**Kick-off: walking android for the touring science show**

Our touring show needs a wooden android: a two-legged humanoid figure about two metres tall, with its works in plain view. Our own crew builds and repairs all show equipment, so they must be able to take it apart with hand tools. We need one a year.

**What it does**
- Steps on the spot: puts its weight over one foot, lifts the other by at least 40 mm, turns that foot by at least 10° and sets it down. One step takes 5 s at most. It need not travel.
- Raises each arm 35° sideways, bends each elbow by 110° and turns its head 40° each way.
- Carries a future hand of 0.2 kg at each wrist, with a push of at least 15 mm to work it.

**Limits**
- Headroom 2.25 m. Width 800 mm, standing with its arms down. Mass 30 kg at most, for two people to lift.
- Level indoor floors. It travels in an unheated van, so it sees damp and dry air.
- If power fails in mid-step, the joints that carry it must hold.
- One switch on the robot must stop every drive, and so must a computer that hangs.

**What it must take**
- A 230 V BS 1363 socket; 550 W.
- Our show computer, carried on board: a 220 × 270 mm mainboard with three parallel ports, and a 3.5 inch disk.
- Our USB camera, 44 mm in diameter, in the head.
- The overhead safety line that is rigged at every venue, which ends in a karabiner of 10 mm stock.

Our workshop covers joinery, machining, sheet metal, welding, printing and electronics. Local firms cast, mould, extrude, grind, plate and make circuit boards for us.

The designer's answer:

**What one step demands**

I estimate the robot at 20 kg, about 11 kg of it above the pelvis. The hard case is standing on one foot: all 196 N goes through one leg, one hip and one sole. Alternatives are compared at the 30 kg limit, 294 N.

**1. One motion per leg keeps the sole flat**

Separate hip, knee and ankle motors would have to be coordinated to keep the sole level. With the weight on a toe bar 225 mm ahead of the ankle, the ankle alone would need 294 N × 0.225 m = 66 N·m. I use three parallelograms in series instead, so each leg has one freedom. The thigh is 420 mm long, the shin 415 and the low link 150, with 70 mm between paired pivots.

The shin keeps its angle while thigh and low link swing together. A fold of 16° from their 12° lean lifts the foot by 570 × (cos 12° − cos 28°) = 54 mm.

**2. Lean the torso, and bring the soles to the middle**

Roll joints at hips and ankles would mean four more strong axes. A standing hip 118 mm off centre would carry 294 × 0.118 = 35 N·m. A torso on four uprights needs one motor, and as a parallelogram it keeps the shoulders level.

- Uprights of 440 mm at 10° move the chest 76 mm. With 11 of 20 kg moving, the centre of mass moves about 42 mm.
- The legs are only 94 mm wide, so soles of that width would start 71 mm from the middle, out of reach. Heel and toe bars therefore run inward to 10 mm from the middle, which leaves the weight about 30 mm inside the sole.
- The weight lies about 1.14 m up and 97 mm ahead of the heel bars' rear edge, so on these alone the robot would tip backward at 5°. The foot bars run 110 mm beyond that edge, 2 mm off the floor, and catch it: 207 / 1,140 = tan 10°. They are narrow, so with a foot turned by 12° their ends stay 64 mm from the middle. On one foot they help less: the weight then stands 30 mm outward of the heel bar's inner end, and the foot bar 94 mm, so the support ends 97 + 110 × 30 / 94 = 132 mm behind the weight, which gives 6.6°.
- The right toe bar lies 75 mm further back than the left, so the two pass when a foot turns in.
- The computer hangs in a cradle from the chest rods. Two cords swing it a little further out than the lean.

**3. Screwdriver drives and cord**

A model servo holds about 0.7 N·m, far too little for a leg. A cordless screwdriver drive gives 1.1 N·m at its rating and has a spindle lock, so it holds without current. Eight of them wind 2 mm cord. Bungees make the return in legs, hips and elbows; the arm's weight makes it at the shoulders.

| Axis | Needed, N·m | Rated, N·m |
|---|---|---|
| Leg fold | 294 N × 0.57 m × sin 12° = 35, plus 80 N of bungee × 0.2 m = 16 | 52 |
| Hip swivel | bungee 55 N × 53 mm = 2.9 | 10.6 |
| Torso sway | 11 kg × 9.81 × 0.44 m × sin 10° = 8.2 | 8.4 |
| Shoulder | about 4.2, arm raised and hand fitted | 6.4 |
| Elbow | bungee 107 N × 51 mm = 5.5 at most | 5.9 |
| Arm turn | about 0.7, elbow bent | 0.8 |
| Head tilt | 0.4 kg × 9.81 × 80 mm = 0.3 | 0.7 |

Head pan only accelerates the head, with the same servo. The wrists use car door lock actuators with 19 mm of stroke.

**4. A sway drive that cannot slip**

The crossbar joins the front uprights 77 mm above their pivots, so it needs 8.2 / 0.077 = 107 N. A plain friction wheel at a coefficient of 0.5 would have to press on it with 214 N, all of it end thrust on the uprights' pivots, and could still slip. Two cords knotted inside the wheel pull it instead. The gearmotor turns at 10 rpm. Its spring-applied brake holds 0.06 N·m × 500 = 30 N·m at the wheel, where the weight needs about 6. Padded blocks end the lean.

**5. Pivots that survive damp and come apart**

A bolt thread running in wood would wear loose. In legs and shoulders an M6 bolt clamps a ground steel tube of 7.95 mm, and a reamed aluminium sleeve turns on it with 0.05 to 0.08 mm of play. Four such pivots on a 70 mm base give 0.26°, so three parallelograms tilt the sole by about 0.8°. Sleeves stand 0.7 mm proud of the timber on each side, with 0.7 mm of end play, so that swelling does not jam them. The inner leg strips go on dry.

Each hip turns on an M8 spindle in two 608 bearings 55 mm apart. On one foot the weight passes 76 mm from the spindle: 196 × 0.076 = 15 N·m, or 270 N on each bearing. Clamping bush, spacers and inner rings into one 12 mm column makes it (12/8)⁴ = 5 times as stiff as the shank.

**6. Timber sizes**

Most strips are planed pine, 28 × 18 mm. The foot bar is 44 mm deep. With all the weight on the left toe bar, 145 mm ahead of the foot's side boards, it sees 28 N·m / 9,035 mm³ = 3 N/mm². When the robot rocks back onto the ends of both foot bars, each sees 98 N × 0.124 m = 12 N·m over the heel bar's housing, or 4 N/mm². The toe bar is stressed more: with all the weight 64 mm inward of the foot bar, it sees 12.5 N·m / 1,512 mm³ = 8 N/mm². The knee lever is stressed more still: on one foot the cord's two runs pull across it with about 190 N, 172 mm beyond its rest on the knee's block, so it sees 33 N·m / 2,352 mm³ = 14 N/mm². Softwood of class C16 has a bending strength of 16, which is too little reserve for the lever: it must be deeper or of hardwood. Pine lattice suits a one-off better than a welded frame: it is light, and the crew can drill a replacement.

**7. Power, stopping and sensing**

A PC supply behind the neck gives 12 V to the drives and 5 V to the computer. With all axes at their rating, the robot takes 34 A × 12 V + 8 A × 5 V = 448 W at the supply's outputs. Three identical boards, one per parallel port, drive the motors. A latching emergency button breaks the coils of all three stop relays, and a board drops its own relay when its port is silent for 0.1 s. The button is screwed to the back of the chest, 1.6 m up, and stands out behind all that moves there; a toggle on a hanging lead would first have to be caught among the works. Nine potentiometers sit on the leg, hip, shoulder, elbow and sway pivots, so no joint seeks a zero. Looms bow between chest, cradle and pelvis to allow for the sway.

**How the pieces are made**

At one a year nothing justifies a mould or die.
- Pine: sawn and drilled in jigs. Foot housings and forearm tails are also milled, and the hip boxes' tops are routed.
- MDF decks, cheeks and boards, and the plywood head frame: routed. Thin plywood: laser-cut.
- Beech bearing blocks: bores and seats milled in one piece.
- Sleeves and spacers: sawn from tube. Pivot tubes are ground and long sleeves reamed.
- Steel and aluminium brackets: laser-cut, folded with an inside radius equal to the sheet thickness.
- Pulleys, drums and sway wheel: turned.
- Mask: sintered in nylon with a 2.4 mm wall, since forming it would need a mould.
- Bought: drives, servos, lock actuators, bearings, sensors, supply, cord, bungees and fasteners.

**Assembly and service**

1. Sleeve the middle timbers on jig pins and ream again; build hip boxes and feet.
2. Lay each leg's outer strips down with their tubes up, stack the rest, and bolt on the inner strips.
3. Build the pelvis in layers, raise the uprights, and enter the hip spindles from below.
4. Fit the sway beam, crossbar and loaded cradle, then the rods, chest boards and deck.
5. Hang the arms; fit supply, neck, head and stop button.
6. Reeve cords, hook on bungees, clip looms and store the sensor readings in the standing pose.

To grease a leg, lay the robot down, unhook the leg's bungee, take off the plate across its thigh, undo the pivot bolts and lift off the inner strips.

**Check against the brief**

- Height: met, 2,014 mm of 2,250. Width: met, about 690 mm of 800, over the wrist leads.
- Mass: 20 kg estimated; to be weighed.
- Foot lift 54 mm (40 asked) and turn 12° (10): met by geometry; to be tested under load.
- Step time: 1.1 + 1.5 + 1.5 = 4.1 s; to be tested, since drive speeds are unloaded ones.
- Arm 40° (35 asked), elbow 125° (110), head 45° each way (40): met by geometry; to be tested under load.
- Wrist push 19 mm (15 asked): met. Hand of 0.2 kg: to be tested in the sway, and in arm turn, with little to spare. The sway passes its continuous rating only briefly, before the brake holds the lean; at its limit of 5 A the 3 A motor gives 7 N·m × 5/3 × 0.9 × 77 / 58 = 13.9 N·m, where 8.5 are needed to hold the lean and 11.4 kg × (0.44 m)² × 1.4 rad/s² = 3 more to start back from it.
- Holding without power: met on paper for the sway, whose brake holds 30 N·m against 6. Not shown for legs and hips: a leg's spindle lock must bear about 51 / 53 = 1 N·m, and its maker must confirm that before release. All three are to be tested. Head and arm-turn servos go limp.
- Stopping by switch or hung computer: planned as above, but the boards' circuit isn't in the model yet. It must be drawn, and both stops tested. A press on the button pushes the robot forward. The right toe bar's front edge lies 157 mm ahead of the weight, so on that foot a held press of 196 N × 0.157 m / 1.6 m = 19 N starts to rock it. Unless the button proves to latch well below that, it must move, or the right foot must reach further forward; whether a press can tip it is to be tested too.
- 230 V, 550 W: met for the step, whose busiest move takes 18 A × 12 V + 40 W = 256 W, or about 320 W from the socket at 80 % efficiency. All axes at their rating would draw about 560 W, so no routine may ask for that, and the computer slows the winches beyond 25 A: (25 × 12 + 40) / 0.8 = 425 W, which leaves room for a less efficient supply.
- Computer, disk and camera: met. A 220 × 274 mm panel carries the 220 × 270 mm board with a lead to each of three ports, the cradle's floor a disk of 147 × 102 × 26 mm, and the right eye the 44 mm camera.
- Safety line: missed. The ring's opening is 20 mm, but only 7 mm lies between the ring and the shoulder beam, so a karabiner of 10 mm stock can't pass round it. Until it can, a rope loop must be tied in the ring to clip to. The ring nut is rated for 75 kg, so the line may have only the slack that the lean takes up. The ring must move clear of the beam, and it, its bolt and its batten must bear a fall through the line's slack; that load has to be worked out.
- Damp: play allowed, as long sleeves stand 1.4 mm in all beyond timber that may vary by 1.0; to be tested. The MDF is still bare in the model and must be sealed.
- Hand tools: met down to the glued frames, which are joined by screws, bolts and nuts. Works in view: met, only the face is masked.

Weak spots: balance on one foot is still to be tested. Of the 30 mm sideways margin, play and give may take 20, and a lifted leg that is fully folded and turned takes most of the rest. The cradle must therefore swing further out, and the margin be worked out afresh. On both feet it tips backward at about 10°. When the foot bars' ends touch the floor, the weight has already moved back by 1,140 × 2 / 110 = 21 mm, so a steady push of 196 N × 0.186 m / 1.65 m = 22 N at the shoulders is enough for that, and the crew must hold it until the line is clipped on. On one foot it tips backward at 6.6°, and 196 N × 0.111 m / 1.65 m = 13 N is enough. With both hands fitted the sway needs 8.5 N·m at full lean, just over its motor's continuous 8.4, and the leg winch has no reserve at 30 kg. It therefore always runs on the safety line, and only one leg folds at a time.

**It can topple, and its line can't yet be trusted**

The model that follows doesn't yet have the new ring, a stronger knee lever, a wider cradle swing, sealed MDF or the boards' circuit. These hold up its release, as does the proof of the spindle locks.

design.py (build123d, millimetres) builds the pieces and their assembly, and ends with product, the parts list, where each made piece names the folder of its shop programs. Its other words: bodies: what moves as one, the first standing still; joins: how the copies of a body hold; joints: a tree, each at 0 in the pose drawn; flexible: thin and springy; stops: copies that meet at the end of a range; loops: pins that close a linkage; couples: gears, screws, belts and cables; cables: drawn only; order: each copy with the way it comes from, and how far; show: about six seconds of the product at work; yearly: how many are made in a year; spec: the ratings, loads, sizes and flows of such a product; drives: what moves each axis; tools: tool points with their payload; balances: it walks, flies, swims or balances. Part 1 of 5:

FILE: design.py
"""Wooden android: a two metre biped of pine strips and MDF, worked by screwdriver drives, cords and bungees."""
import math
from collections import defaultdict
from contextlib import contextmanager

from build123d import *


X, Y, Z = Vector(1, 0, 0), Vector(0, 1, 0), Vector(0, 0, 1)
BOTH = (1, -1)
SIDES = {1: "left", -1: "right"}  # the robot's own left is +x

# ---- Stock
STRIP, THICK, LATH = 28, 18, 12  # planed pine: 28 x 18, 28 x 12 and 28 x 28
EASE = 1  # radius of a planed edge
BOARD, DECK = 12, 6  # MDF
SHEET, THIN = 2, 1.5  # metal, bent at a radius of its thickness
END = 14  # timber beyond a pivot

# ---- Pivots: an M6 bolt runs in an aluminium sleeve that is glued through the middle timber
BOLT_HOLE, SLEEVE_D, SLEEVE_WALL, SLEEVE_BORE, SLEEVE_HOLE = 6.2, 8, 1, 6.1, 8.1  # the tube is drilled out to its bore
# In legs and shoulders the bolt only clamps a greased steel tube, and a sleeve turns on that: the sole stays level within 1 degree
PIVOT_HOLE, PIVOT_FIT, PIVOT_BORE, PULLEY_BORE = 8, 0.05, 6.5, 8.2  # the sleeve is reamed H7 and the tube ground h7 under it: 0.05 to 0.08 of play
PIVOT_D = PIVOT_HOLE - PIVOT_FIT
LONG_SLEEVE_D, LONG_SLEEVE_WALL, LONG_SLEEVE_HOLE = 10, 1.5, 10.1
MOUTH = 0.4  # lead-in at both ends of a sleeve or a pivot tube
WASHER, PLAY, PROUD = 1.6, 0.2, 0.2  # washer, end play, and how far a sleeve stands out of its timber
GAP = WASHER + PLAY + PROUD  # between two timbers that turn on each other
CORE = STRIP + 2 * LATH  # width of a middle timber
# A side each: a long sleeve stands out beyond its timbers' swelling and planing (1.0 in all), and its end play takes up washers and strips (0.8)
LONG_PROUD, LONG_PLAY = 0.7, 0.7
LONG_SLEEVE = CORE + 2 * LONG_PROUD
FORK = LONG_SLEEVE / 2 + LONG_PLAY + WASHER  # from the middle to the inside of an outer strip
OUTER = FORK + THICK
SPACER_D, SPACER_BORE = 10, 7  # tube on M6
TUBE_D, TUBE_BORE, TUBE_HOLE = 12, 8.2, 12.1  # tube on M8
M8_NUT, M4_HOLE, M4_WASHER, M3_HOLE = 6.8, 4.5, 0.8, 3.4
PILOT = {2.9: 2.1, 3: 2.1, 3.5: 2.5, 4: 2.8, 5: 3.5}  # by the screw's diameter
CLEAR = {2.9: 3.4, 3: 3.5, 3.5: 4, 4: 4.5}
EYE_WIRE, EYE_RING, EYE_THREAD, EYE_UP = 4, 6, 15, 9.6  # screw eye 4 x 15: wire, mean radius, thread, height of its middle
LARGE_EYE_WIRE, LARGE_EYE_RING, LARGE_EYE_THREAD, LARGE_EYE_UP = 5, 7.5, 20, 12  # screw eye 5 x 20, for pulls of over 150 N, and eye bolt M6 x 20
UNC_D, UNC_PITCH = 3.5, 0.794  # 6-32 UNC, the screws of PC supplies and disks
CORD, BUNGEE, ELBOW_BUNGEE = 2, 7, 8  # braided UHMWPE line of 3 kN; shock cord, which pulls about 0.5 N a mm2 and 0.022 more for each per cent
CORD_HOLE = 2.5
HOOK_WIRE, HOOK_BEND, HOOK_COIL, HOOK_L = 3, 9, 42, 64  # bungee hook
TIE_W, TIE_T, TIE_HOLE = 4.8, 1.2, 5.5  # cable tie
CLIP_T, CLIP_TAIL, CLIP_CLEAR = 1.2, 5, 8.5  # P-clip: its band, and from its screw to its end and to the leads that it holds

# ---- Angle sensor: a flat potentiometer; its hub is pressed on a sleeve, and a fork of spring steel on its case grips a pin
SENSOR_D, SENSOR_T, SENSOR_PROUD, SENSOR_HUB, SENSOR_GRIP = 24, 3.2, 0.4, 15, 0.04
SENSOR_ARM, SENSOR_FORK_W, SENSOR_FORK_T, SENSOR_PIN_D, SENSOR_PIN_HOLE = 28, 7, 0.5, 3, 3.1
SENSOR_FORK_Z, SENSOR_FORK_GAP = SENSOR_T - SENSOR_PROUD - SENSOR_FORK_T, SENSOR_PIN_D - 0.2
SHORT_PIN, SHORT_PIN_OUT, LONG_PIN = 16, 4, 30
LONG_PIN_IN = LONG_PIN - (FORK - STRIP / 2 + SENSOR_T)  # in an outer strip; it reaches past the middle timber's lath

# ---- Screwdriver drive, measured along its axis from the middle of its saddle
DRIVE_D, DRIVE_BACK, DRIVE_SHOULDER, DRIVE_NOSE, DRIVE_END = 45, -58, 6, 32, 38
CAN_D, SPINDLE_D, CLIP_AT, CLIP_W = 27.5, 14, -26, 7
HEX, SOCKET = 6.35, 14  # 1/4 inch bit socket
BARREL_L, SHANK_L = 42, 50
END_SCREW, KEY_AT, KEY_DEEP = 18, -4, 6  # two screw bosses in the case's end, and the two cross holes of its gearbox
SADDLE_W, SADDLE_T, SADDLE_SCREW, SADDLE_EAR = 12, 2.5, 30, 36
BRACKET_W, BRACKET_SCREW, BRACKET_ROWS, BRACKET_HOLE = 50, 18, (-14, -22, -40), 26

# ---- Standard hobby servo, its ears on z = 0
SERVO_L, SERVO_W, SERVO_UP, SERVO_DOWN, SERVO_MID, SERVO_EARS, SERVO_EAR_T = 40.4, 20, 10, 26.7, -10.1, 54.5, 2.5
SERVO_HOLES = [(SERVO_MID + a * 49.5 / 2, b * 5) for a in BOTH for b in BOTH]
HORN_D, HORN_T, HORN_TOP, HORN_SCREW = 32, 3, 17, 11
SPLINE_D, SPLINE_TOP, HORN_SEAT, HORN_ROOM = 5.9, 14.4, 15.4, 6.5
SERVO_LEAD = Vector(SERVO_MID - SERVO_L / 2, 0, -18)  # where its lead leaves the end face

# ---- Leg: three parallelograms of one short side keep the sole level
LEG_X = 118
THIGH, SHIN, LOW, SHORT = 420, 415, 150, 70
THIGH_LEAN, SHIN_LEAN = 12, 18  # thigh and low strips lean forward, the shin back
ANKLE_Z, HIP_PIVOT_Y = 32, -14
STEP_FOLD = 16  # lifts the foot 54, clear of the other one
DOWN_THIGH = Vector(0, -math.sin(math.radians(THIGH_LEAN)), -math.cos(math.radians(THIGH_LEAN)))
DOWN_SHIN = Vector(0, math.sin(math.radians(SHIN_LEAN)), -math.cos(math.radians(SHIN_LEAN)))
HIP_FRONT = Vector(0, HIP_PIVOT_Y, ANKLE_Z - (THIGH + LOW) * DOWN_THIGH.Z - SHIN * DOWN_SHIN.Z)
HIP_REAR = HIP_FRONT + DOWN_SHIN * SHORT
KNEE_FRONT, KNEE_REAR = HIP_FRONT + DOWN_THIGH * THIGH, HIP_REAR + DOWN_THIGH * THIGH
KNEE_UPPER = KNEE_FRONT - DOWN_THIGH * SHORT
HOCK_REAR, HOCK_UPPER = KNEE_FRONT + DOWN_SHIN * SHIN, KNEE_UPPER + DOWN_SHIN * SHIN
HOCK_FRONT = HOCK_REAR - DOWN_SHIN * SHORT
ANKLE_REAR, ANKLE_FRONT = HOCK_REAR + DOWN_THIGH * LOW, HOCK_FRONT + DOWN_THIGH * LOW
LOW_TAIL, SPARE_HOLE = 65, 70
LINK_BLOCK, LINK_END = 40, 16
SHIN_CORE = 330  # from the upper knee; below it the lever's tail dips between the laths
CORE_HOLE, CORE_HOLE_AT, CORE_HOLE_PITCH, CORE_HOLES = 20, 36, 25, 12  # they lighten the core, and the laths cover them
LEVER, LEVER_TOP, LEVER_TAIL, LEVER_BOLT_AT, LEVER_TIE_AT = 415, 22, 35, 267, 45
LEVER_SPLAY = 2 * math.degrees(math.atan(STRIP / 2 / (LEVER_BOLT_AT - LINK_BLOCK + LINK_END)))  # it leans on the knee's block
CORD_BLOCK = 42
PULLEY_AT, THIGH_PULLEY_D, THIGH_PULLEY_W, THIGH_GROOVE = 216, 50, 16, 5
BUNGEE_X, THIGH_PULLEY_X = 5, -7  # in both legs the bungee runs left of the middle and the cord right of it, so that they pass each other
BRIDGE_AT, BRIDGE_H, BRIDGE_SCREW = 227, 44, 14

# Hip box: (y, z) from its front pivot
HIP_NOSE, HIP_TAIL, HIP_HIGH, HIP_LOW, HIP_CHIN, HIP_KINK = -67, 108, 22, -82, -40, 43
HIP_CORE_H, HIP_TOP_W, HIP_TOP_LIP, HIP_TOP_CORNER = 36, 70, 8, 14
HIP_SCREWS, HIP_TOP_SCREWS, HIP_EYE = [(-52, 4), (80, 10)], (-34, 54), -20
SWIVEL, SWIVEL_ARM, SWIVEL_TIE, EAR_OUT, EAR_ROOT, EAR_TIP = 15, 53, 9, 65, 100, 40  # range; the hip top's ear, in line with the pulleys
STOP_PIN_D, STOP_PIN_HOLE, STOP_PIN_L, STOP_PIN_AT, STOP_PIN_UP, STOP_WINDOW = 8, 8.1, 40, 80, 12, 22  # behind the spindle, in a window of the bottom deck
HIP_TIE, WINCH = (26, -36), (76, -42)
BATTEN_L, BATTEN_W, BATTEN_H, BATTEN_BOLT, BATTEN_BOLT_OUT, BATTEN_SCREW = 64, 40, 14, 25.5, 30, 14
NOSE_HOLE, JOURNAL_D = 32, 12
LEG_DRUM_D, LEG_DRUM_FLANGE, LEG_DRUM_L, LEG_DRUM_RIM = 12, 26, 26, 3

# Foot: y from the rear ankle pivot
FOOT_HEEL, FOOT_TOE, HEEL_AT, TOE_AT, HEEL_W, HEEL_EYE = 200, -250, 76, -225, 186, 98  # the foot bar's long tail catches the robot when it rocks back
SOLE_IN = 108  # heel and toe bars reach this far toward the other foot: 20 lie between them, and a lifted foot swings in by 13
TOE_W, TOE_STAGGER = 166, 75  # the right toe bar lies further back, so that the two pass each other when a foot turns in
FOOT_FRONT, FOOT_REAR, FOOT_H, FOOT_SCREW_Z = -80, 18, 135, 115
FOOT_BAR_H, HOUSING_W = 44, STRIP + 0.2  # heel and toe bar are housed in the foot bar's underside, which clears the floor by 2
ANGLE_L, ANGLE_W, ANGLE_H, ANGLE_AT, ANGLE_PITCH = 100, 20, 24, -82, 25

# ---- Pelvis: three MDF decks on two layers of pine rails
BEARING_D, BEARING_W, BEARING_SPACER, HIP_SPACER, HIP_SPINDLE = 22, 7, 12, 11.8, 150  # 608 skateboard bearing
BEARING_SEAT = BEARING_D + 0.1  # the outer ring is bedded in epoxy and shut in by the decks
PELVIS_Z = HIP_FRONT.Z + HIP_HIGH + LATH + WASHER + HIP_SPACER - DECK
PELVIS_W, PELVIS_D, BOX_X = 410, 210, 100
LAYER = DECK + STRIP
PELVIS_TOP = PELVIS_Z + 2 * LAYER + DECK
OUTER_RAIL_X, INNER_RAIL_X, PULLEY_RAIL_X, CENTRE_RAIL_X = (PELVIS_W - THICK) / 2, BOX_X + THICK / 2, BOX_X - THICK / 2, 42
BLOCK_W, BLOCK_R, BLOCK_H, BLOCK_BORE, SPINDLE_ROOM, LEAD_IN = 36, 4, 2 * LAYER - DECK, 16, 20, 0.5
STACK_SCREW_Y, RAIL_SCREW_Y, HIP_HOOK_Y, CRADLE_CORD_Y = 45, 70, -40, 92
SIDE_SCREW_Y, SIDE_SCREW_OUT = 94, 3  # two spare anchor screws stand out of each side
HIP_PULLEY_Y, HIP_PULLEY_D, HIP_PULLEY_W, HIP_GROOVE, HIP_GROOVE_DEPTH = 148, 70, 30, 9, 6
HIP_DRIVE_X, HIP_DRIVE_Y = 95, -45
CHEEK_X, CHEEK_HIGH, CHEEK_LOW, CHEEK_BOLTS, CHEEK_BOLT_Z = 102, 70, 27, (166, 184), 18
CLEAT_Y = PELVIS_D / 2 - BOARD - THICK / 2

# ---- Torso: a parallelogram of four uprights, with a cradle hung on its top rods
TORSO_X, SWAY_Z, UPRIGHT, CROSSBAR_AT = 127, PELVIS_Z + 120, 440, 77
UPRIGHT_SPARES, UPRIGHT_PILOTS, UPRIGHT_EYE = (107, 133), (263, 365, 416), 245
UPRIGHT_Y = PELVIS_D / 2 - BOARD - GAP - THICK / 2
CROSSBAR_L, CROSSBAR_Y = 312, -UPRIGHT_Y - THICK - GAP
KEEPER_L, KEEPER_W, KEEPER_SCREW = 72, 36, 8
SWAY, SWAY_BEAM_H, SWAY_BEAM_Y, SWAY_BEAM_Z = 10, 36, -59, PELVIS_Z + 128
SWAY_STOP_W, SWAY_STOP_SCREW, PAD_D, PAD_TIP, PAD_T = 36, 8, 10, 8.4, 3  # padded blocks on the beam end the lean
BEAM_BRACKET_X, BEAM_BRACKET_W, BEAM_BRACKET_H, BEAM_BRACKET_D, BEAM_BRACKET_SPARE = sum(CHEEK_BOLTS) / 2, 60, 46, 28, (20, 14)
SWAY_MOTOR_Z, SWAY_SADDLE, SWAY_PLATE_LOW, SWAY_PLATE_HOLES = 9, -21, -33, 10  # the motor's middle above the beam's underside, and places from there
SWAY_PLATE_SCREWS, SWAY_PILOT, SWAY_PCD = (0, 18), 26, 35  # the motor's face has four M4 holes round its pilot
BRAKE_D, BRAKE_L, SWAY_TAG = 26, 14, 18  # a spring-applied brake on the motor's tail, between its tags
WHEEL_D, HUB_D, TYRE_W, HUB_BOSS_D, HUB_BOSS_H, SWAY_HEX, SWAY_CORD_X = 114, 96, 10, 40, 12, 12.7, 90
TYRE_D, TYRE_RIM, WHEEL_HOLE, WHEEL_HOLE_AT, WHEEL_CORD_HOLE = 120, 3, 22, 32, 5  # the tyre's rims make a groove; the cords are knotted in the wheel
SWAY_HEX_BORE, WHEEL_L, PENNY_T = SWAY_HEX + 0.05, HUB_BOSS_H + TYRE_W, 1.25  # slid on its shaft and held by an end screw
ROD_Z = SWAY_Z + UPRIGHT
CHEST_W, CHEST_H, CHEST_BELOW = 290, 62, 18
CHEST_SCREW_X, CHEST_EYE_X, TETHER_Y = 40, 95, 83
CHEST_TOP = ROD_Z - CHEST_BELOW + CHEST_H + DECK
SHOULDER_DRIVE_X, SHOULDER_DRIVE_Z = 94, CHEST_TOP + 5
SHOULDER_DRUM_D, SHOULDER_DRUM_FLANGE, SHOULDER_DRUM_L, SHOULDER_DRUM_RIM = 22, 30, 38, 3
HANGER, HANGER_Y = 290, 50
CRADLE_W, CRADLE_H, CRADLE_PIVOT, CRADLE_SCREW_X = 294, 70, 57, 100
WINDOW_W, WINDOW_H, WINDOW_Z = 180, 26, 43  # gives onto the lowest relay board's screws, fuses and plugs
CRADLE_Z, CRADLE_D = ROD_Z - HANGER - CRADLE_PIVOT, 2 * (HANGER_Y + THICK / 2 + GAP)
FLOOR_Z = CRADLE_Z + LATH
PANEL_W, PANEL_H, PANEL_Y, PANEL_SCREW_X, FLOOR_SCREW_X = 220, 274, 6, 70, 45
VENT_W, VENT_H = 130, 44  # a window in the panel behind each relay board
MAIN_W, MAIN_H, MAIN_Z, MAIN_STANDOFF, PCB = 220, 270, 4, 6, 1.6  # baby AT
MAIN_HOLES = [(a * 103, z) for a in BOTH for z in (115, 262)]
ISA_SLOTS, ISA_Z, ISA_L, PCI_SLOTS, PCI_Z, PCI_L, SLOT_H = (-94, -74), 170, 166, (-50, -29, -8, 13), 184, 86, 14
HEADER_X, HEADER_L, HEADER_ROWS, HEADER_H = 68, 62, (212, 226, 240), 9
MEMORY_SLOTS, MEMORY_Z, MEMORY_L, LOOP_PLUGS, PORT_OUT = (95, 105), 156, 70, [(-63, 230), (24, 236)], (35, MAIN_H)
COOLER_AT, POWER_AT = (-80, 32), (80, 24)
DISK_L, DISK_W, DISK_T, DISK_X, DISK_Y = 147, 102, 26, 31, -46.5  # 3.5 inch form; it stands clear in front of the cooler
DISK_HOLE_END, DISK_HOLE_PITCH, DISK_HOLE_BASE = 28.5, 101.6, 6.35  # side holes to SFF-8301: from the sockets' end, apart, and from the base
DISK_HOLES = [(DISK_HOLE_END + k * DISK_HOLE_PITCH - DISK_L / 2, DISK_T / 2 - DISK_HOLE_BASE) for k in range(2)]
# The disk's end has a 40-pin socket above and a four-pin power socket below, both near its base
IDE_W, IDE_T, IDE_Z, MOLEX_W, MOLEX_T, MOLEX_Z, DISK_SOCKET, DISK_SOCKET_Y = 55, 6, 70, 21, 7, 15, 6, 7
RIBBON_W, RIBBON_T, RIBBON_OUT, MOLEX_L = 51, 1, 22, 23
RELAY_W, RELAY_H, RELAY_INSET, RELAY_STANDOFF, RELAY_ROWS = 170, 76, 5, 5, (62, 146, 230)
MOTOR_PLUGS, SERVO_PLUGS = [(27 * k - 16, -31) for k in range(4)], [(50, 33), (66, 33)]
RELAY_HOLES = [(a * (RELAY_W / 2 - RELAY_INSET), b * (RELAY_H / 2 - RELAY_INSET)) for a in BOTH for b in BOTH]
RELAY_HOLES += [((MOTOR_PLUGS[0][0] + MOTOR_PLUGS[1][0]) / 2, RELAY_INSET - RELAY_H / 2)]  # takes the push on the plugs
SUPPLY_PLUG, STOP_PLUG, PORT_PLUG, BRAKE_PLUG = (-66, -31), (-78, 12), (-38, 31.5), (-7, 19)
SENSOR_PLUGS = [(-78, 7 * k - 18) for k in range(4)]

# ---- Looms keep ahead of the cradle's cords and the rear uprights: two rise from the panel's margins, two drop to the pelvis
RISERS, FEED_LOOM, DROP_LOOM, SIDE_LOOM, ARM_LOOM = {1: 18, -1: 13}, 8, 13, 8, 10  # across each
MARGIN_X, RISER_CLIP_Z, FEED_CLIP_Z = RELAY_W / 2 + CLIP_TAIL + 1, 250, 130  # the clips' screws on the panel
RISER_X, RISER_HOLE = 98, 20  # in the chest deck, between the shoulder beams
DROP_X, DROP_Y, DROP_NOTCH, DROP_TIE_Z, DROP_CLIP_Y = -18, 54, 16, 21, 26  # through the rear edge of the cradle's floor
LEG_LEAD_Y, LEG_LEAD_HOLE = 0, 14  # through the pelvis
SIDE_CLIP, DECK_CLIP, ARM_CLIP_X = (132, 40), (172, 16), 130  # screws on the cradle's floor, on the left top deck and on the chest deck

# ---- Arm: from its shoulder pivot, x outward
SHOULDER_X, ARM_Y, SHOULDER_Z, ARM_OUT = 245, 25, CHEST_TOP + STRIP / 2, 2.5
BEAM_L = 520
BEAM_SCREW_X = 120
POST_H, POST_HOLE, YOKE_L = 202, 182, 105
ARM_BLOCK_L, ARM_BLOCK_SCREW, ARM_BLOCK_EYE = 44, 8.5, 13
YOKE_BLOCKS, ARM_BLOCKS = (-26, -96), (-130, -215)
YOKE_TUBE, ARM_TUBE, ARM_ROD, ARM_ROD_TOP = 88, 110, 260, -7
ARM_TUBE_TOP = -YOKE_L - 2 * WASHER - M8_NUT - PLAY
ELBOW_Z, ARM_BELOW, ELBOW_DRIVE_Z, PEG_Z, PEG_L, EYE_BOLT_Z = -410, 22, -172, -164, 12, -262
SPOOL_D, SPOOL_FLANGE, SPOOL_L, SPOOL_RIM, SPOOL_KNOT = 10, 18, 22, 2.5, 6.5
FAIRLEAD_Z, FAIRLEAD_ENDS, FAIRLEAD_H, FAIRLEAD_SCREW, FAIRLEAD_BORE, FAIRLEAD_MOUTH = -258, (4, 66), 14, 32, 5, 10  # from under the spool to the arm's middle
FOREARM, FOREARM_TAIL, FOREARM_HOOK, FOREARM_CORD, TAIL_R = 325, 138, -45, 115, 10
TAIL_GROOVE_W, TAIL_GROOVE_DEPTH, TAIL_GROOVE_R = 6, 4, 16  # it leads the cord round the tail's end when the elbow is bent
TAIL_GROOVE_Z = FOREARM_TAIL - TAIL_GROOVE_DEPTH - TAIL_GROOVE_R
CRANK_Z, CRANK_W, CRANK_OUT, CRANK_IN, CRANK_DOWN, CRANK_LINK = -53, 16, 78, -18, 76, 66
CRANK_HOLES = [(31, 0), (62, 0), (CRANK_IN, -22), (CRANK_IN, -50)]
SERVO_BLOCK, SERVO_LEAD_HOLE, COVER_T, COVER_L, COVER_SPACER = 27, 10, 3, 68, 8
CRANK_Y = -CORE / 2 - SERVO_BLOCK - HORN_TOP
STRAP_W, STRAP_REAR, STRAP_TAB, STRAP_TAB_L, STRAP_TAB_HOLE, STRAP_HOLES = 18, 45, 16, 17, 11, (-72, -40, 36)
BALL_D, BALL_L = 7, 9
CRANK_BALL = Vector(CRANK_IN, CRANK_Y - SHEET - BALL_L / 2, CRANK_Z - CRANK_LINK)
STRAP_BALL = Vector(CORE / 2 + STRAP_TAB_HOLE, CRANK_BALL.Y, ARM_BLOCKS[0] + STRAP_W / 2 + 2 * SHEET + BALL_L / 2)
LOCK_AT, LOCK_T, LOCK_W, LOCK_L, LOCK_BOOT, LOCK_EYE, LOCK_STROKE = -130, 26, 32, 115, 155, 173, 19
LOCK_TIES = (-12, -100)
WRIST_ROD_D, WRIST_ROD_L, WRIST_ROD_LEG, WRIST_ROD_BEND, WRIST_ROD_LEAN = 3, 160, 9, 4.5, 10
HINGE_L, HINGE_LEAF, HINGE_T, HINGE_KNUCKLE, HINGE_SCREWS = 50, 24, 1.2, 4.6, [(-7, 17), (7, 17)]

# ---- Neck and head; the head's sizes are from the middle of the pan servo's disc
NECK_Y = ARM_Y - OUTER
NECK_W, NECK_H, NECK_SHELF, NECK_ROW, NECK_PITCH, NECK_SCREW_X, NECK_SPARES = 62, 150, 186, 24, 19, 10, (52, 82)
PAN_OUT, SHELF_W, SHELF_D, NECK_TONGUE = 21, 62, 36, 36
PSU_W, PSU_H, PSU_D = 150, 150, 86  # ATX case, lying on its side with its fan to the robot's right
PSU_HOLES = [(-27, -69), (37, -69), (37, 69), (-37, 45)]  # ATX mounting holes, (y, z) from the middle of the fan's face
FAN, FAN_D, GUIDE_EYES, GUIDE_SCREWS, PSU_EAR, PSU_PLATE_EDGE = (-2, 22), 72, (-23, 21), (-55, 55), 6.5, 39  # likewise
GROMMET_AT, GROMMET_L, GROMMET_W, GROMMET_WALL, GROMMET_H = (15, 52), 46, 26, 3, 7  # where the leads leave the other face
WEB_T, WEB_LOW, WEB_HIGH, WEB_SCREWS = 3, -55, 73, (-45, 64)  # a plywood web across both guide posts
STAY_W, STAY_RISE, STAY_FOOT, STAY_SCREW = 16, 13, 19, 12  # a stay from the left post to the front beam
FUSE_BOX_Z, FUSE_BOX_L, FUSE_BOX_H, FUSE_EAR, FUSE_EAR_T, FUSE_PITCH, FUSE_TAG = 5, 62, 30, 38, 4, 14, 8  # on the back of the left post
HEAD_PAN = -10
TILT_Z, TILT_BASE, TILT_TOP = 21, 16, 36
TILT_EARS_X = -BOARD / 2 - HORN_TOP
FRAME_FRONT, FRAME_POST, FRAME_LOW, FRAME_TOP, MASK_SCREWS, SPINE_SCREWS = -56, 16, 8, 130, (85, 120), (16, 32)
SPINE_W, SPINE_D, SPINE_LOW, SPINE_NECK, SPINE_TOP, SPINE_TONGUE, SPINE_BOLT = 34, 12, -71, 8, 38, 16, -65
CHIN_BLOCK_W, CHIN_BLOCK_TOP, CHIN_Z, CHIN_L, CHIN_R = 24, -52, -102, 92, 6
EYE_X, EYE_Z, EYE_W, EYE_H = 36, 42, 42, 28
CAMERA_D, CAMERA_FRONT, CAMERA_BACK, LENS_D = 44, -47, -28, 24
MASK_RIM, MASK_WALL = -2, 2.4  # a single mask is laser-sintered, with a thicker wall than a formed one
# height, half width, depth; then how far the nose stands out, its half width, and the depth of the eye sockets
MASK_ROWS = [(-14, 50, 54, 0, 16, 0), (-2, 64, 60, 6, 16, -2), (11, 74, 64, 20, 15, -4), (23, 80, 66, 17, 12, -1), (35, 83, 67, 11, 10, 6),
             (47, 84, 68, 6, 9, 9), (58, 85, 69, 2, 9, 3), (68, 85, 70, 0, 9, -3), (80, 85, 70, 1, 12, -1), (95, 85, 70, 0, 12, 0),
             (110, 85, 69, 0, 12, 0), (124, 83, 67, 0, 12, 0), (137, 78, 62, 0, 12, 0), (149, 70, 55, 0, 12, 0), (159, 59, 45, 0, 12, 0),
             (167, 45, 33, 0, 12, 0), (172, 30, 21, 0, 12, 0), (175, 13, 9, 0, 12, 0)]
MASK_FULL = 2.6
MASK_NOTCH = [(15, 11), (22, 7), (31, -3), (42, -8), (62, -8)]  # its lower edge, from the nose outward
INLET_Z, INLET_W, INLET_H, INLET_DEEP, CONNECTOR_L, CONNECTOR_OUT = -42, 24, 19, 14, 42, 13  # IEC C14 and an angled C13
FLEX = 7  # mains flex
PLUG_AT, PLUG_H = Vector(-116, 340, 0), 22
STOP_AT, STOP_BOX_W, STOP_BOX_H, STOP_EAR = Vector(20, PELVIS_D / 2, ROD_Z - CHEST_BELOW + CHEST_H / 2), 60, 50, 37  # on the back of the chest, beside the head's loom


# ================================================================ Features

def facing(at, normal, x=None):
    """A place whose z points out of a face."""
    return Plane(Vector(at), x_dir=x, z_dir=normal).location


def timber(grain, w, h, start, end, ease=EASE):
    """A planed length along one axis; w lies along the next axis, h along the one after."""
    with BuildSketch({"X": Plane.YZ, "Y": Plane.ZX, "Z": Plane.XY}[grain].offset(start)) as section:
        RectangleRounded(w, h, ease)
    extrude(section.sketch, amount=end - start)


def drill(points, face, d, depth=None, sink=None):
    """Holes square to a face: through, blind or countersunk."""
    with Locations(*[facing(p, face) for p in points]):
        if sink:
            CounterSinkHole(d / 2, sink / 2, depth, counter_sink_angle=90)
        else:
            Hole(d / 2, depth)


def countersink(points, face, screw):
    drill(points, face, CLEAR[screw], sink=2 * screw)


def eye_pilots(points, face, under=0):
    """Pilot holes for screw eyes, which may first pass through a board."""
    drill(points, face, PILOT[EYE_WIRE], EYE_THREAD + 1 - under)


def large_eye_pilots(points, face):
    drill(points, face, PILOT[LARGE_EYE_WIRE], LARGE_EYE_THREAD + 1)


def bend(at, outward, length, t):
    """A quarter turn of sheet that leaves the flat at its underside, toward outward, and stands up."""
    with BuildSketch(Plane(Vector(at) + Z * 2 * t, x_dir=outward, z_dir=outward.cross(Z))) as quarter:
        Circle(2 * t)
        Circle(t, mode=Mode.SUBTRACT)
        Rectangle(2 * t, 2 * t, align=(Align.MIN, Align.MAX), mode=Mode.INTERSECT)
    extrude(quarter.sketch, amount=length / 2, both=True)


def block(x, y, z, mode=Mode.ADD):
    """A box between two limits on each axis."""
    with Locations((min(x), min(y), min(z))):
        Box(abs(x[1] - x[0]), abs(y[1] - y[0]), abs(z[1] - z[0]), align=Align.MIN, mode=mode)


def rod(d, z0, z1, mode=Mode.ADD):
    with Locations((0, 0, (z0 + z1) / 2)):
        Cylinder(d / 2, abs(z1 - z0), mode=mode)


def hexagon(flats, z0, z1, mode=Mode.ADD):
    with BuildSketch(Plane.XY.offset(z0)) as section:
        RegularPolygon(flats / 2, 6, major_radius=False)
    extrude(section.sketch, amount=z1 - z0, mode=mode)


def turned(*profile):
    """A body of revolution about z from (radius, z) corners."""
    with BuildSketch(Plane.XZ) as half:
        Polygon(*profile, align=None)
    revolve(half.sketch, Axis.Z)


def tube(d, bore, length):
    with BuildPart() as part:
        rod(d, 0, length)
        Hole(bore / 2)
    return part.part


def sleeve(d, bore, length):
    """A tube with a lead-in at both ends of its bore."""
    with BuildPart() as part:
        rod(d, 0, length)
        for z, face in ((0, -Z), (length, Z)):
            drill([(0, 0, z)], face, bore, sink=bore + 2 * MOUTH)
    return part.part


def link_strip(thick, start, end, holes, d):
    """A strip that hangs along -z from its first pivot, drilled across."""
    timber("Z", thick, STRIP, -end, start)
    drill([(thick / 2, 0, -s) for s in holes], X, d)


# ================================================================ Legs

def make_front_thigh_strip():
    with BuildPart() as part:
        link_strip(THICK, END, THIGH + END, (0, THIGH - SHORT, THIGH), PIVOT_HOLE)
        drill([(THICK / 2, 0, -SPARE_HOLE)], X, BOLT_HOLE)
        drill([(0, -STRIP / 2, -BRIDGE_AT + s * BRIDGE_SCREW) for s in BOTH], -Y, PILOT[3.5], 16)
    return part.part


def make_rear_thigh_strip():
    with BuildPart() as part:
        link_strip(THICK, END, THIGH + END, (0, PULLEY_AT, THIGH), PIVOT_HOLE)
        drill([(THICK / 2, 0, -SENSOR_ARM)], X, SENSOR_PIN_HOLE, LONG_PIN_IN)
    return part.part


def make_lower_shin_strip():
    with BuildPart() as part:
        link_strip(LATH, LINK_END, SHIN + LINK_END, (0, SHORT, SHIN - SHORT, SHIN), LONG_SLEEVE_HOLE)
        drill([(LATH / 2, 0, -LEVER_BOLT_AT)], X, BOLT_HOLE)
    return part.part


def make_upper_shin_strip():
    with BuildPart() as part:
        link_strip(LATH, LINK_END, SHIN + LINK_END, (0, SHIN), LONG_SLEEVE_HOLE)
    return part.part


def make_link_block():
    with BuildPart() as part:
        link_strip(STRIP, LINK_END, LINK_BLOCK - LINK_END, (0,), LONG_SLEEVE_HOLE)
    return part.part


def make_shin_core():
    """Glued between the upper shin's laths, so that they twist as one timber when the robot stands on this leg"""
    with BuildPart() as part:
        link_strip(STRIP, LINK_END, SHIN_CORE, (0,), LONG_SLEEVE_HOLE)
        drill([(STRIP / 2, 0, -CORE_HOLE_AT - k * CORE_HOLE_PITCH) for k in range(CORE_HOLES)], X, CORE_HOLE)
    return part.part


def make_knee_lever():
    with BuildPart() as part:
        link_strip(THICK, LEVER + LEVER_TOP, LEVER_TAIL, (-LEVER, 0), BOLT_HOLE)
    return part.part


def make_rear_low_strip():
    with BuildPart() as part:
        link_strip(THICK, SHORT + LOW_TAIL, LOW + END, (-SHORT, 0, LOW), PIVOT_HOLE)
    return part.part


def make_front_low_strip():
    with BuildPart() as part:
        link_strip(THICK, END, LOW + END, (0, LOW), PIVOT_HOLE)
    return part.part


BRIDGE_HOLES = [(a * (FORK + THICK / 2), b * BRIDGE_SCREW) for a in BOTH for b in BOTH]


def make_bridge_plate():
    with BuildPart() as part:
        with BuildSketch():
            RectangleRounded(2 * OUTER, BRIDGE_H, 2)
            with Locations(*BRIDGE_HOLES):
                Circle(CLEAR[3.5] / 2, mode=Mode.SUBTRACT)
        extrude(amount=SHEET)
    return part.part


def make_pivot_tube():
    with BuildPart() as part:
        rod(PIVOT_D, 0, 2 * OUTER)
        chamfer(part.edges().filter_by(GeomType.CIRCLE), MOUTH)
        Hole(PIVOT_BORE / 2)
    return part.part


def make_long_sleeve():
    return sleeve(LONG_SLEEVE_D, PIVOT_HOLE, LONG_SLEEVE)


def make_short_sleeve():
    return sleeve(SLEEVE_D, SLEEVE_BORE, THICK + 2 * PROUD)


ELBOW_SLEEVE = STRIP - 2 * (WASHER + PLAY)
LEVER_SPACER = (STRIP - THICK) / 2
PULLEY_SPACERS = {s: (LONG_SLEEVE - THIGH_PULLEY_W) / 2 - PLAY - s * THIGH_PULLEY_X for s in BOTH}
HANGER_SLEEVE = UPRIGHT_Y - HANGER_Y - PLAY  # at a hanger's head, reaching out to the upright's sleeve


def make_elbow_sleeve():
    return sleeve(SLEEVE_D, SLEEVE_BORE, ELBOW_SLEEVE)


def make_pulley_sleeve():
    return sleeve(SLEEVE_D, SLEEVE_BORE, HIP_PULLEY_W + 2 * PLAY)


def make_hanger_sleeve():
    return sleeve(SLEEVE_D, SLEEVE_BORE, HANGER_SLEEVE)


def make_lever_spacer():
    return tube(SPACER_D, SPACER_BORE, LEVER_SPACER)


def make_pulley_spacer():
    return tube(TUBE_D, TUBE_BORE, PULLEY_SPACERS[1])


def make_short_pulley_spacer():
    return tube(TUBE_D, TUBE_BORE, PULLEY_SPACERS[-1])


def make_hip_box_spacer():
    return tube(SPACER_D, SPACER_BORE, STRIP)


def make_bungee_peg():
    return tube(SPACER_D, SPACER_BORE, PEG_L)


def make_hip_bush():
    """The spindle, at 12 N m, draws this, the steel spacers and the inner rings into one column, five times as stiff as its own shank"""
    return tube(TUBE_D, TUBE_BORE, HIP_CORE_H + LATH)


def make_hip_spacer():
    return tube(TUBE_D, TUBE_BORE, HIP_SPACER)


def make_short_bearing_spacer():
    return tube(TUBE_D, TUBE_BORE, BEARING_SPACER)


def make_long_bearing_spacer():
    return tube(TUBE_D, TUBE_BORE, BLOCK_H - 2 * BEARING_W)


def make_yoke_tube():
    return tube(TUBE_D, TUBE_BORE, YOKE_TUBE)


def make_arm_tube():
    return tube(TUBE_D, TUBE_BORE, ARM_TUBE)


def pulley(d, width, groove, depth):
    with BuildPart() as part:
        with BuildSketch(Plane.XZ):
            Rectangle(d / 2, width, align=(Align.MIN, Align.CENTER))
            with Locations((d / 2 - depth + groove, 0)):
                Circle(groove, mode=Mode.SUBTRACT)
        revolve(axis=Axis.Z)
        Hole(PULLEY_BORE / 2)
    return part.part


def make_thigh_pulley():
    return pulley(THIGH_PULLEY_D, THIGH_PULLEY_W, THIGH_GROOVE, THIGH_GROOVE - 1)


def make_hip_pulley():
    return pulley(HIP_PULLEY_D, HIP_PULLEY_W, HIP_GROOVE, HIP_GROOVE_DEPTH)


HEX_BORE, HEX_DRILL, HEX_MOUTH = HEX - 0.05, 6.2, 8.4  # a drum is pressed on its hexagon shank, over a lead-in, until it meets the spindle
LEG_DRUM_KNOT, SHOULDER_DRUM_KNOT, BARREL_KNOT = 9, 7, 7  # the cord is knotted through a hole; a barrel's is close to the spindle


def drum(d, flange, length, rim, journal=0):
    rod(flange, 0, rim)
    rod(d, rim, length - rim)
    rod(flange, length - rim, length)
    if journal:
        rod(JOURNAL_D, length, length + journal)
    drill([(0, 0, 0)], -Z, HEX_DRILL, sink=HEX_MOUTH)
    hexagon(HEX_BORE, 0, length + journal, Mode.SUBTRACT)


def make_leg_drum():
    with BuildPart() as part:
        drum(LEG_DRUM_D, LEG_DRUM_FLANGE, LEG_DRUM_L, LEG_DRUM_RIM, BOARD + 2)  # its journal runs in the far side of the hip box
        drill([(LEG_DRUM_KNOT, 0, 0)], -Z, CORD_HOLE, LEG_DRUM_RIM + 1)
    return part.part


def make_shoulder_drum():
    with BuildPart() as part:
        drum(SHOULDER_DRUM_D, SHOULDER_DRUM_FLANGE, SHOULDER_DRUM_L, SHOULDER_DRUM_RIM)
        drill([(SHOULDER_DRUM_KNOT, 0, SHOULDER_DRUM_L / 2)], Y, CORD_HOLE)
    return part.part


def make_elbow_spool():
    """Takes the stroke's 6.5 turns and two more in one layer."""
    with BuildPart() as part:
        drum(SPOOL_D, SPOOL_FLANGE, SPOOL_L, SPOOL_RIM)
        drill([(SPOOL_KNOT, 0, SPOOL_L)], Z, CORD_HOLE, SPOOL_RIM + 1)
    return part.part


def make_drum_shank():
    with BuildPart() as part:
        hexagon(HEX, 0, SHANK_L)
    return part.part


def make_winch_barrel():
    with BuildPart() as part:
        hexagon(HEX, 0, BARREL_L)
        for s in BOTH:
            drill([(0, s * HEX / 2, SOCKET + BARREL_KNOT)], Y * s, CORD_HOLE, sink=CORD_HOLE + 2 * MOUTH)
    return part.part


BATTEN_Z = [WINCH[1] + s * (DRIVE_D + BATTEN_H) / 2 for s in BOTH]
BATTEN_SCREWS = [(WINCH[0] + s * BATTEN_SCREW, z) for s in BOTH for z in BATTEN_Z]
HIP_PIVOTS = [(0, 0), (DOWN_SHIN.Y * SHORT, DOWN_SHIN.Z * SHORT)]


def hip_side():
    """Lies flat: x runs rearward from the front pivot, y up, and z toward the robot's left."""
    with BuildSketch() as outline:
        Polygon((HIP_NOSE, HIP_CHIN), (HIP_KINK - 30, HIP_LOW), (HIP_TAIL, HIP_LOW), (HIP_TAIL, HIP_HIGH), (HIP_NOSE, HIP_HIGH), align=None)
    extrude(outline.sketch, amount=BOARD)
    drill(HIP_PIVOTS, Z, LONG_SLEEVE_HOLE)
    drill([HIP_TIE], Z, BOLT_HOLE)
    drill(HIP_SCREWS, Z, CLEAR[3.5])


def make_hip_side():
    with BuildPart() as part:
        hip_side()
        drill([WINCH], Z, JOURNAL_D + 0.5)
    return part.part


def make_hip_winch_side():
    with BuildPart() as part:
        hip_side()
        drill([WINCH], Z, NOSE_HOLE)
        countersink([(*p, BOARD) for p in BATTEN_SCREWS], Z, 3.5)
    return part.part


def make_hip_core():
    with BuildPart() as part:
        middle = HIP_HIGH - HIP_CORE_H / 2
        timber("Y", HIP_CORE_H, STRIP, HIP_NOSE, HIP_TAIL)
        drill([(0, 0, -middle)], X, LONG_SLEEVE_HOLE)
        drill([(0, y, z - middle) for y, z in HIP_SCREWS], X, PILOT[3.5])
        drill([(0, -HIP_PIVOT_Y, 0)], Z, TUBE_HOLE)
        drill([(0, y, HIP_CORE_H / 2) for y in HIP_TOP_SCREWS], Z, PILOT[3.5], 16)
        drill([(0, STOP_PIN_AT - HIP_PIVOT_Y, HIP_CORE_H / 2)], Z, STOP_PIN_HOLE, STOP_PIN_L - STOP_PIN_UP - LATH)
        eye_pilots([(BUNGEE_X, HIP_EYE, -HIP_CORE_H / 2)], -Z)
    return part.part


def make_hip_top():
    """Its ear takes the swivel's cord and bungee; it is turned over for the right leg."""
    with BuildPart() as part:
        half, nose, spindle = HIP_TOP_W / 2, HIP_NOSE - HIP_TOP_LIP, -HIP_PIVOT_Y
        with BuildSketch() as outline:
            Polygon((half, nose), (half, HIP_TAIL), (-half, HIP_TAIL), (-half, spindle + EAR_ROOT / 2), (-EAR_OUT, spindle + EAR_TIP / 2),
                    (-EAR_OUT, spindle - EAR_TIP / 2), (-half, spindle - EAR_ROOT / 2), (-half, nose), align=None)
            chamfer(outline.vertices().group_by(Axis.Y)[0], HIP_TOP_CORNER)
            fillet([v for v in outline.vertices() if abs(v.Y - spindle) < EAR_ROOT / 2 + 1], 6)
        extrude(amount=LATH / 2, both=True)
        drill([(0, spindle)], Z, TUBE_HOLE)
        drill([(0, spindle + STOP_PIN_AT), (-SWIVEL_ARM, spindle - SWIVEL_TIE)], Z, STOP_PIN_HOLE)
        drill([(0, y) for y in HIP_TOP_SCREWS] + [(-SWIVEL_ARM, spindle + SWIVEL_TIE)], Z, CLEAR[3.5])
    return part.part


def make_winch_batten():
    with BuildPart() as part:
        timber("Y", BATTEN_H, BATTEN_W, -BATTEN_L / 2, BATTEN_L / 2)
        drill([(BATTEN_W / 2, s * BATTEN_SCREW, 0) for s in BOTH], X, PILOT[3.5], 20)
        drill([(BATTEN_W / 2 - BATTEN_BOLT_OUT, s * BATTEN_BOLT, 0) for s in BOTH], Z, M4_HOLE)
        drill([(BATTEN_W / 2 - BATTEN_BOLT_OUT, 0, 0)], Z, PILOT[3.5])
    return part.part


ANGLE_HOLES = [(k - 1.5) * ANGLE_PITCH for k in range(4)]
FOOT_SCREWS = [ANGLE_AT + y for y in ANGLE_HOLES[2:]]
FOOT_POST_Y = FOOT_FRONT + STRIP / 2
TOES = {1: TOE_AT, -1: TOE_AT + TOE_STAGGER}
HOUSING_DEPTH = FOOT_BAR_H - STRIP
FOOT_PIVOTS = [(0, ANKLE_Z), (-DOWN_SHIN.Y * SHORT, ANKLE_Z - DOWN_SHIN.Z * SHORT)]


def make_foot_side():
    """Its tail runs back over the heel bar, so that the foot bar doesn't twist when the robot stands on one foot"""
    with BuildPart() as part:
        tail, top = HEEL_AT + STRIP / 2, THICK + STRIP
        with BuildSketch() as outline:
            Polygon((FOOT_FRONT, THICK), (tail, THICK), (tail, top), (FOOT_REAR, top), (FOOT_REAR - STRIP, FOOT_H), (FOOT_FRONT, FOOT_H), align=None)
            fillet(outline.vertices().sort_by_distance((FOOT_REAR, top))[0], 6)
        extrude(amount=BOARD)
        drill(FOOT_PIVOTS, Z, LONG_SLEEVE_HOLE)
        drill([(y, ANKLE_Z) for y in FOOT_SCREWS] + [(FOOT_POST_Y, FOOT_SCREW_Z)], Z, CLEAR[3.5])
    return part.part


def make_foot_post():
    with BuildPart() as part:
        timber("Z", STRIP, STRIP, THICK + STRIP, FOOT_H)
        drill([(0, 0, FOOT_SCREW_Z)], X, PILOT[3.5])
    return part.part


def foot_bar(toe):
    """It is deep, so that the toe bar doesn't twist it when the robot stands on one foot"""
    with BuildPart() as part:
        top, ankle = FOOT_BAR_H / 2, HOUSING_DEPTH / 2
        timber("Y", FOOT_BAR_H, STRIP, FOOT_TOE, FOOT_HEEL)
        for y in (HEEL_AT, toe):
            block((-STRIP / 2, STRIP / 2), (y - HOUSING_W / 2, y + HOUSING_W / 2), (-top, HOUSING_DEPTH - top), Mode.SUBTRACT)
        drill([(0, 0, ankle)], X, LONG_SLEEVE_HOLE)
        drill([(0, y, ankle) for y in FOOT_SCREWS], X, PILOT[3.5])
        drill([(0, y, top) for y in (HEEL_AT, toe)], Z, BOLT_HOLE)
        eye_pilots([(BUNGEE_X, HEEL_EYE, top)], Z)
    return part.part


def make_foot_bar():
    return foot_bar(TOES[1])


def make_right_foot_bar():
    return foot_bar(TOES[-1])

SOLE_SINK = 1  # the bolt's head lies this far above the floor


def sole_bar(length):
    with BuildPart() as part:
        timber("X", STRIP, THICK, -SOLE_IN, length - SOLE_IN)
        drill([(0, 0, -THICK / 2)], -Z, BOLT_HOLE, sink=13.4 + 2 * SOLE_SINK)
    return part.part


def make_heel_bar():
    return sole_bar(HEEL_W)


def make_toe_bar():
    return sole_bar(TOE_W)


def make_foot_angle():
    with BuildPart() as part:
        block((2 * THIN, ANGLE_W), (-ANGLE_L / 2, ANGLE_L / 2), (0, THIN))
        bend((2 * THIN, 0, 0), -X, ANGLE_L, THIN)
        block((0, THIN), (-ANGLE_L / 2, ANGLE_L / 2), (2 * THIN, ANGLE_H))
        drill([(0, y, STRIP / 2) for y in ANGLE_HOLES], X, CLEAR[3.5])
        drill([(ANGLE_W - 7, y, 0) for y in ANGLE_HOLES], Z, CLEAR[3.5])
    return part.part


# ================================================================ Pelvis

STACK_SCREWS = [(a * x, b * STACK_SCREW_Y) for a in BOTH for b in BOTH for x in (OUTER_RAIL_X, INNER_RAIL_X)]
RAIL_SCREWS = [(a * x, b * RAIL_SCREW_Y) for a in BOTH for b in BOTH for x in (PULLEY_RAIL_X, CENTRE_RAIL_X)]
HIP_BRACKET_SCREWS = [HIP_DRIVE_Y + s * BRACKET_SCREW for s in BOTH]
DROP_CLIP = (DROP_X + DROP_LOOM / 2 + CLIP_CLEAR, DROP_CLIP_Y)


def make_bottom_deck():
    with BuildPart() as part:
        block((-PELVIS_W / 2, PELVIS_W / 2), (-PELVIS_D / 2, PELVIS_D / 2), (0, DECK))
        drill([(s * LEG_X, 0) for s in BOTH], Z, SPINDLE_ROOM)
        drill([(DROP_X, LEG_LEAD_Y)], Z, LEG_LEAD_HOLE)
        countersink(STACK_SCREWS, -Z, 4)
        with BuildSketch():
            with Locations(*[(s * LEG_X, STOP_PIN_AT - 1) for s in BOTH]):  # the windows' ends stop the hip swivels
                RectangleRounded(2 * STOP_PIN_AT * math.sin(math.radians(SWIVEL)) + STOP_PIN_D, STOP_WINDOW, 4)
        extrude(amount=DECK, mode=Mode.SUBTRACT)
    return part.part


def make_middle_deck():
    with BuildPart() as part:
        with BuildSketch():
            Rectangle(PELVIS_W, PELVIS_D)
            with Locations(*[(s * LEG_X, 0) for s in BOTH]):
                RectangleRounded(BLOCK_W + 0.4, BLOCK_W + 0.4, BLOCK_R, mode=Mode.SUBTRACT)
        extrude(amount=DECK)
        drill(STACK_SCREWS, Z, CLEAR[4])
        countersink([(*p, DECK) for p in RAIL_SCREWS], Z, 4)
        drill([(s * x, y) for s in BOTH for x, y in ((PULLEY_RAIL_X, HIP_HOOK_Y), (CENTRE_RAIL_X, CRADLE_CORD_Y))], Z, PILOT[EYE_WIRE])
        drill([(DROP_X, LEG_LEAD_Y)], Z, LEG_LEAD_HOLE)
        drill([DROP_CLIP], Z, M3_HOLE)
    return part.part


def make_top_deck():
    with BuildPart() as part:
        block((BOX_X, PELVIS_W / 2), (-PELVIS_D / 2, PELVIS_D / 2), (-DECK / 2, DECK / 2))
        drill([(LEG_X, 0)], Z, SPINDLE_ROOM)
        drill([(x, s * CLEAT_Y) for x in (INNER_RAIL_X, OUTER_RAIL_X) for s in BOTH], Z, CLEAR[4])
        drill([(INNER_RAIL_X, y) for y in HIP_BRACKET_SCREWS], Z, CLEAR[3.5])
        drill([(HIP_DRIVE_X - BRACKET_ROWS[2], y) for y in HIP_BRACKET_SCREWS], Z, M4_HOLE)
        drill([(LEG_X + SENSOR_ARM, 0)], Z, SENSOR_PIN_HOLE)
        drill([DECK_CLIP], Z, M3_HOLE)
    return part.part


def make_lower_outer_rail():
    with BuildPart() as part:
        timber("Y", STRIP, THICK, -PELVIS_D / 2, PELVIS_D / 2)
        drill([(0, s * STACK_SCREW_Y, 0) for s in BOTH], Z, CLEAR[4])
    return part.part


def make_upper_outer_rail():
    with BuildPart() as part:
        timber("Y", STRIP, THICK, -PELVIS_D / 2, PELVIS_D / 2)
        drill([(0, s * y, 0) for s in BOTH for y in (STACK_SCREW_Y, CLEAT_Y)], Z, PILOT[4])
        drill([(THICK / 2, s * SIDE_SCREW_Y, 0) for s in BOTH], X, PILOT[3.5], 14)
    return part.part


def make_lower_inner_rail():
    with BuildPart() as part:
        timber("Y", STRIP, THICK, -PELVIS_D / 2, -BLOCK_W / 2)
        drill([(0, -STACK_SCREW_Y, 0)], Z, CLEAR[4])
    return part.part


def make_upper_inner_rail():
    with BuildPart() as part:
        timber("Y", STRIP, THICK, -PELVIS_D / 2, -BLOCK_W / 2)
        drill([(0, -y, 0) for y in (STACK_SCREW_Y, CLEAT_Y)], Z, PILOT[4])
        drill([(0, y, STRIP / 2) for y in HIP_BRACKET_SCREWS], Z, PILOT[3.5], 19)
    return part.part


def make_pulley_rail():
    with BuildPart() as part:
        timber("Y", STRIP, THICK, -HIP_PULLEY_Y - END, HIP_PULLEY_Y + END)
        drill([(0, s * HIP_PULLEY_Y, 0) for s in BOTH], X, BOLT_HOLE)
        drill([(0, s * RAIL_SCREW_Y, STRIP / 2) for s in BOTH], Z, PILOT[4], 21)
        eye_pilots([(0, HIP_HOOK_Y, STRIP / 2)], Z, DECK)
    return part.part


def make_centre_rail():
    """It runs on behind, to carry the inner end of the rear pulley's axle"""
    with BuildPart() as part:
        timber("Y", STRIP, LATH, -PELVIS_D / 2, HIP_PULLEY_Y + END)
        drill([(0, HIP_PULLEY_Y, 0)], X, BOLT_HOLE)
        drill([(0, s * RAIL_SCREW_Y, STRIP / 2) for s in BOTH], Z, PILOT[4], 21)
        eye_pilots([(0, CRADLE_CORD_Y, STRIP / 2)], Z, DECK)
    return part.part


def make_bearing_block():
    with BuildPart() as part:
        timber("Z", BLOCK_W, BLOCK_W, 0, BLOCK_H, BLOCK_R)
        Hole(BLOCK_BORE / 2)
        for z, face in ((0, -Z), (BLOCK_H, Z)):  # seats of two 608 bearings
            drill([(0, 0, z)], face, BEARING_SEAT, BEARING_W, sink=BEARING_D + 2 * LEAD_IN)
    return part.part


def make_cheek():
    with BuildPart() as part:
        with BuildSketch():
            Polygon((CHEEK_X, 0), (PELVIS_W / 2, 0), (PELVIS_W / 2, CHEEK_LOW), (CHEEK_X, CHEEK_HIGH), align=None)
        extrude(amount=BOARD / 2, both=True)
        drill([(TORSO_X, SWAY_Z - PELVIS_TOP)], Z, BOLT_HOLE)
        drill([(x, CHEEK_BOLT_Z) for x in CHEEK_BOLTS], Z, M4_HOLE)
    return part.part


def make_cheek_cleat():
    with BuildPart() as part:
        timber("X", THICK, STRIP, CHEEK_X, PELVIS_W / 2)
        countersink([(x, 0, STRIP / 2) for x in (INNER_RAIL_X, OUTER_RAIL_X)], Z, 4)
        drill([(x, 0, CHEEK_BOLT_Z - STRIP / 2) for x in CHEEK_BOLTS], Y, M4_HOLE)
        drill([(TORSO_X, 0, SWAY_Z - SENSOR_ARM - PELVIS_TOP - STRIP / 2)], Y, SENSOR_PIN_HOLE)
    return part.part


def make_drive_bracket():
    """The drive lies along x on the plate; its end is screwed to the upright foot, which takes its torque and thrust."""
    with BuildPart() as part:
        axis = SHEET + DRIVE_D / 2
        with BuildSketch():
            with Locations((SADDLE_W / 2, 0)):
                Rectangle(SADDLE_W / 2 - DRIVE_BACK - SHEET, BRACKET_W, align=(Align.MAX, Align.CENTER))
            RectangleRounded(SADDLE_W, 2 * SADDLE_EAR, 2)
        extrude(amount=SHEET)
        bend((DRIVE_BACK + SHEET, 0, 0), -X, BRACKET_W, SHEET)
        block((DRIVE_BACK - SHEET, DRIVE_BACK), (-BRACKET_W / 2, BRACKET_W / 2), (2 * SHEET, BRACKET_W - SHEET))
        drill([(0, 0, axis)], X, BRACKET_HOLE)  # for the motor's tags
        drill([(0, s * END_SCREW, axis) for s in BOTH], X, CLEAR[2.9])
        drill([(0, s * SADDLE_SCREW) for s in BOTH] + [(x, s * BRACKET_SCREW) for x in BRACKET_ROWS for s in BOTH], Z, M4_HOLE)
    return part.part


BEAM_BRACKET_Y = -CLEAT_Y + THICK / 2


def make_beam_bracket():
    """Its web lies flat, with y downward from the sway beam; both ends of the beam take the same hole pattern."""
    with BuildPart() as part:
        block((-BEAM_BRACKET_W / 2, BEAM_BRACKET_W / 2), (2 * SHEET, BEAM_BRACKET_H), (0, SHEET))
        bend((0, 2 * SHEET, 0), -Y, BEAM_BRACKET_W, SHEET)
        block((-BEAM_BRACKET_W / 2, BEAM_BRACKET_W / 2), (0, SHEET), (2 * SHEET, BEAM_BRACKET_D))
        drill([(x - BEAM_BRACKET_X, SWAY_BEAM_Z - PELVIS_TOP - CHEEK_BOLT_Z) for x in CHEEK_BOLTS], Z, M4_HOLE)
        drill([(k * BEAM_BRACKET_SPARE[0], BEAM_BRACKET_SPARE[1]) for k in (-1, 0, 1)], Z, M4_HOLE)
        drill([(0, 0, SWAY_BEAM_Y - BEAM_BRACKET_Y)], Y, M4_HOLE)
    return part.part


PAD_Z = SWAY_BEAM_Z + SWAY_BEAM_H + LATH / 2
PAD_X = TORSO_X - STRIP / 2 / math.cos(math.radians(SWAY)) - (PAD_Z + PAD_TIP / 2 - SWAY_Z) * math.tan(math.radians(SWAY)) - PAD_T
SWAY_STOP_X = round(PAD_X - SWAY_STOP_W / 2, 2)


def make_sway_stop():
    with BuildPart() as part:
        timber("Y", LATH, SWAY_STOP_W, -UPRIGHT_Y - SWAY_BEAM_Y - THICK / 2, THICK / 2)
        countersink([(s * SWAY_STOP_SCREW, 0, LATH / 2) for s in BOTH], Z, 3)
    return part.part


def make_sway_beam():
    with BuildPart() as part:
        timber("X", THICK, SWAY_BEAM_H, -PELVIS_W / 2, PELVIS_W / 2)
        drill([(s * BEAM_BRACKET_X, 0, 0) for s in BOTH], Z, M4_HOLE)
        drill([(a * SWAY_STOP_X + b * SWAY_STOP_SCREW, 0, SWAY_BEAM_H / 2) for a in BOTH for b in BOTH], Z, PILOT[3], 15)
        drill([(s * SADDLE_SCREW, THICK / 2, SWAY_MOTOR_Z + z - SWAY_BEAM_H / 2) for s in BOTH for z in SWAY_PLATE_SCREWS], Y, PILOT[3.5], 15)
    return part.part


SWAY_FACE_HOLES = [(a * SWAY_PCD / math.sqrt(8), b * SWAY_PCD / math.sqrt(8)) for a in BOTH for b in BOTH]
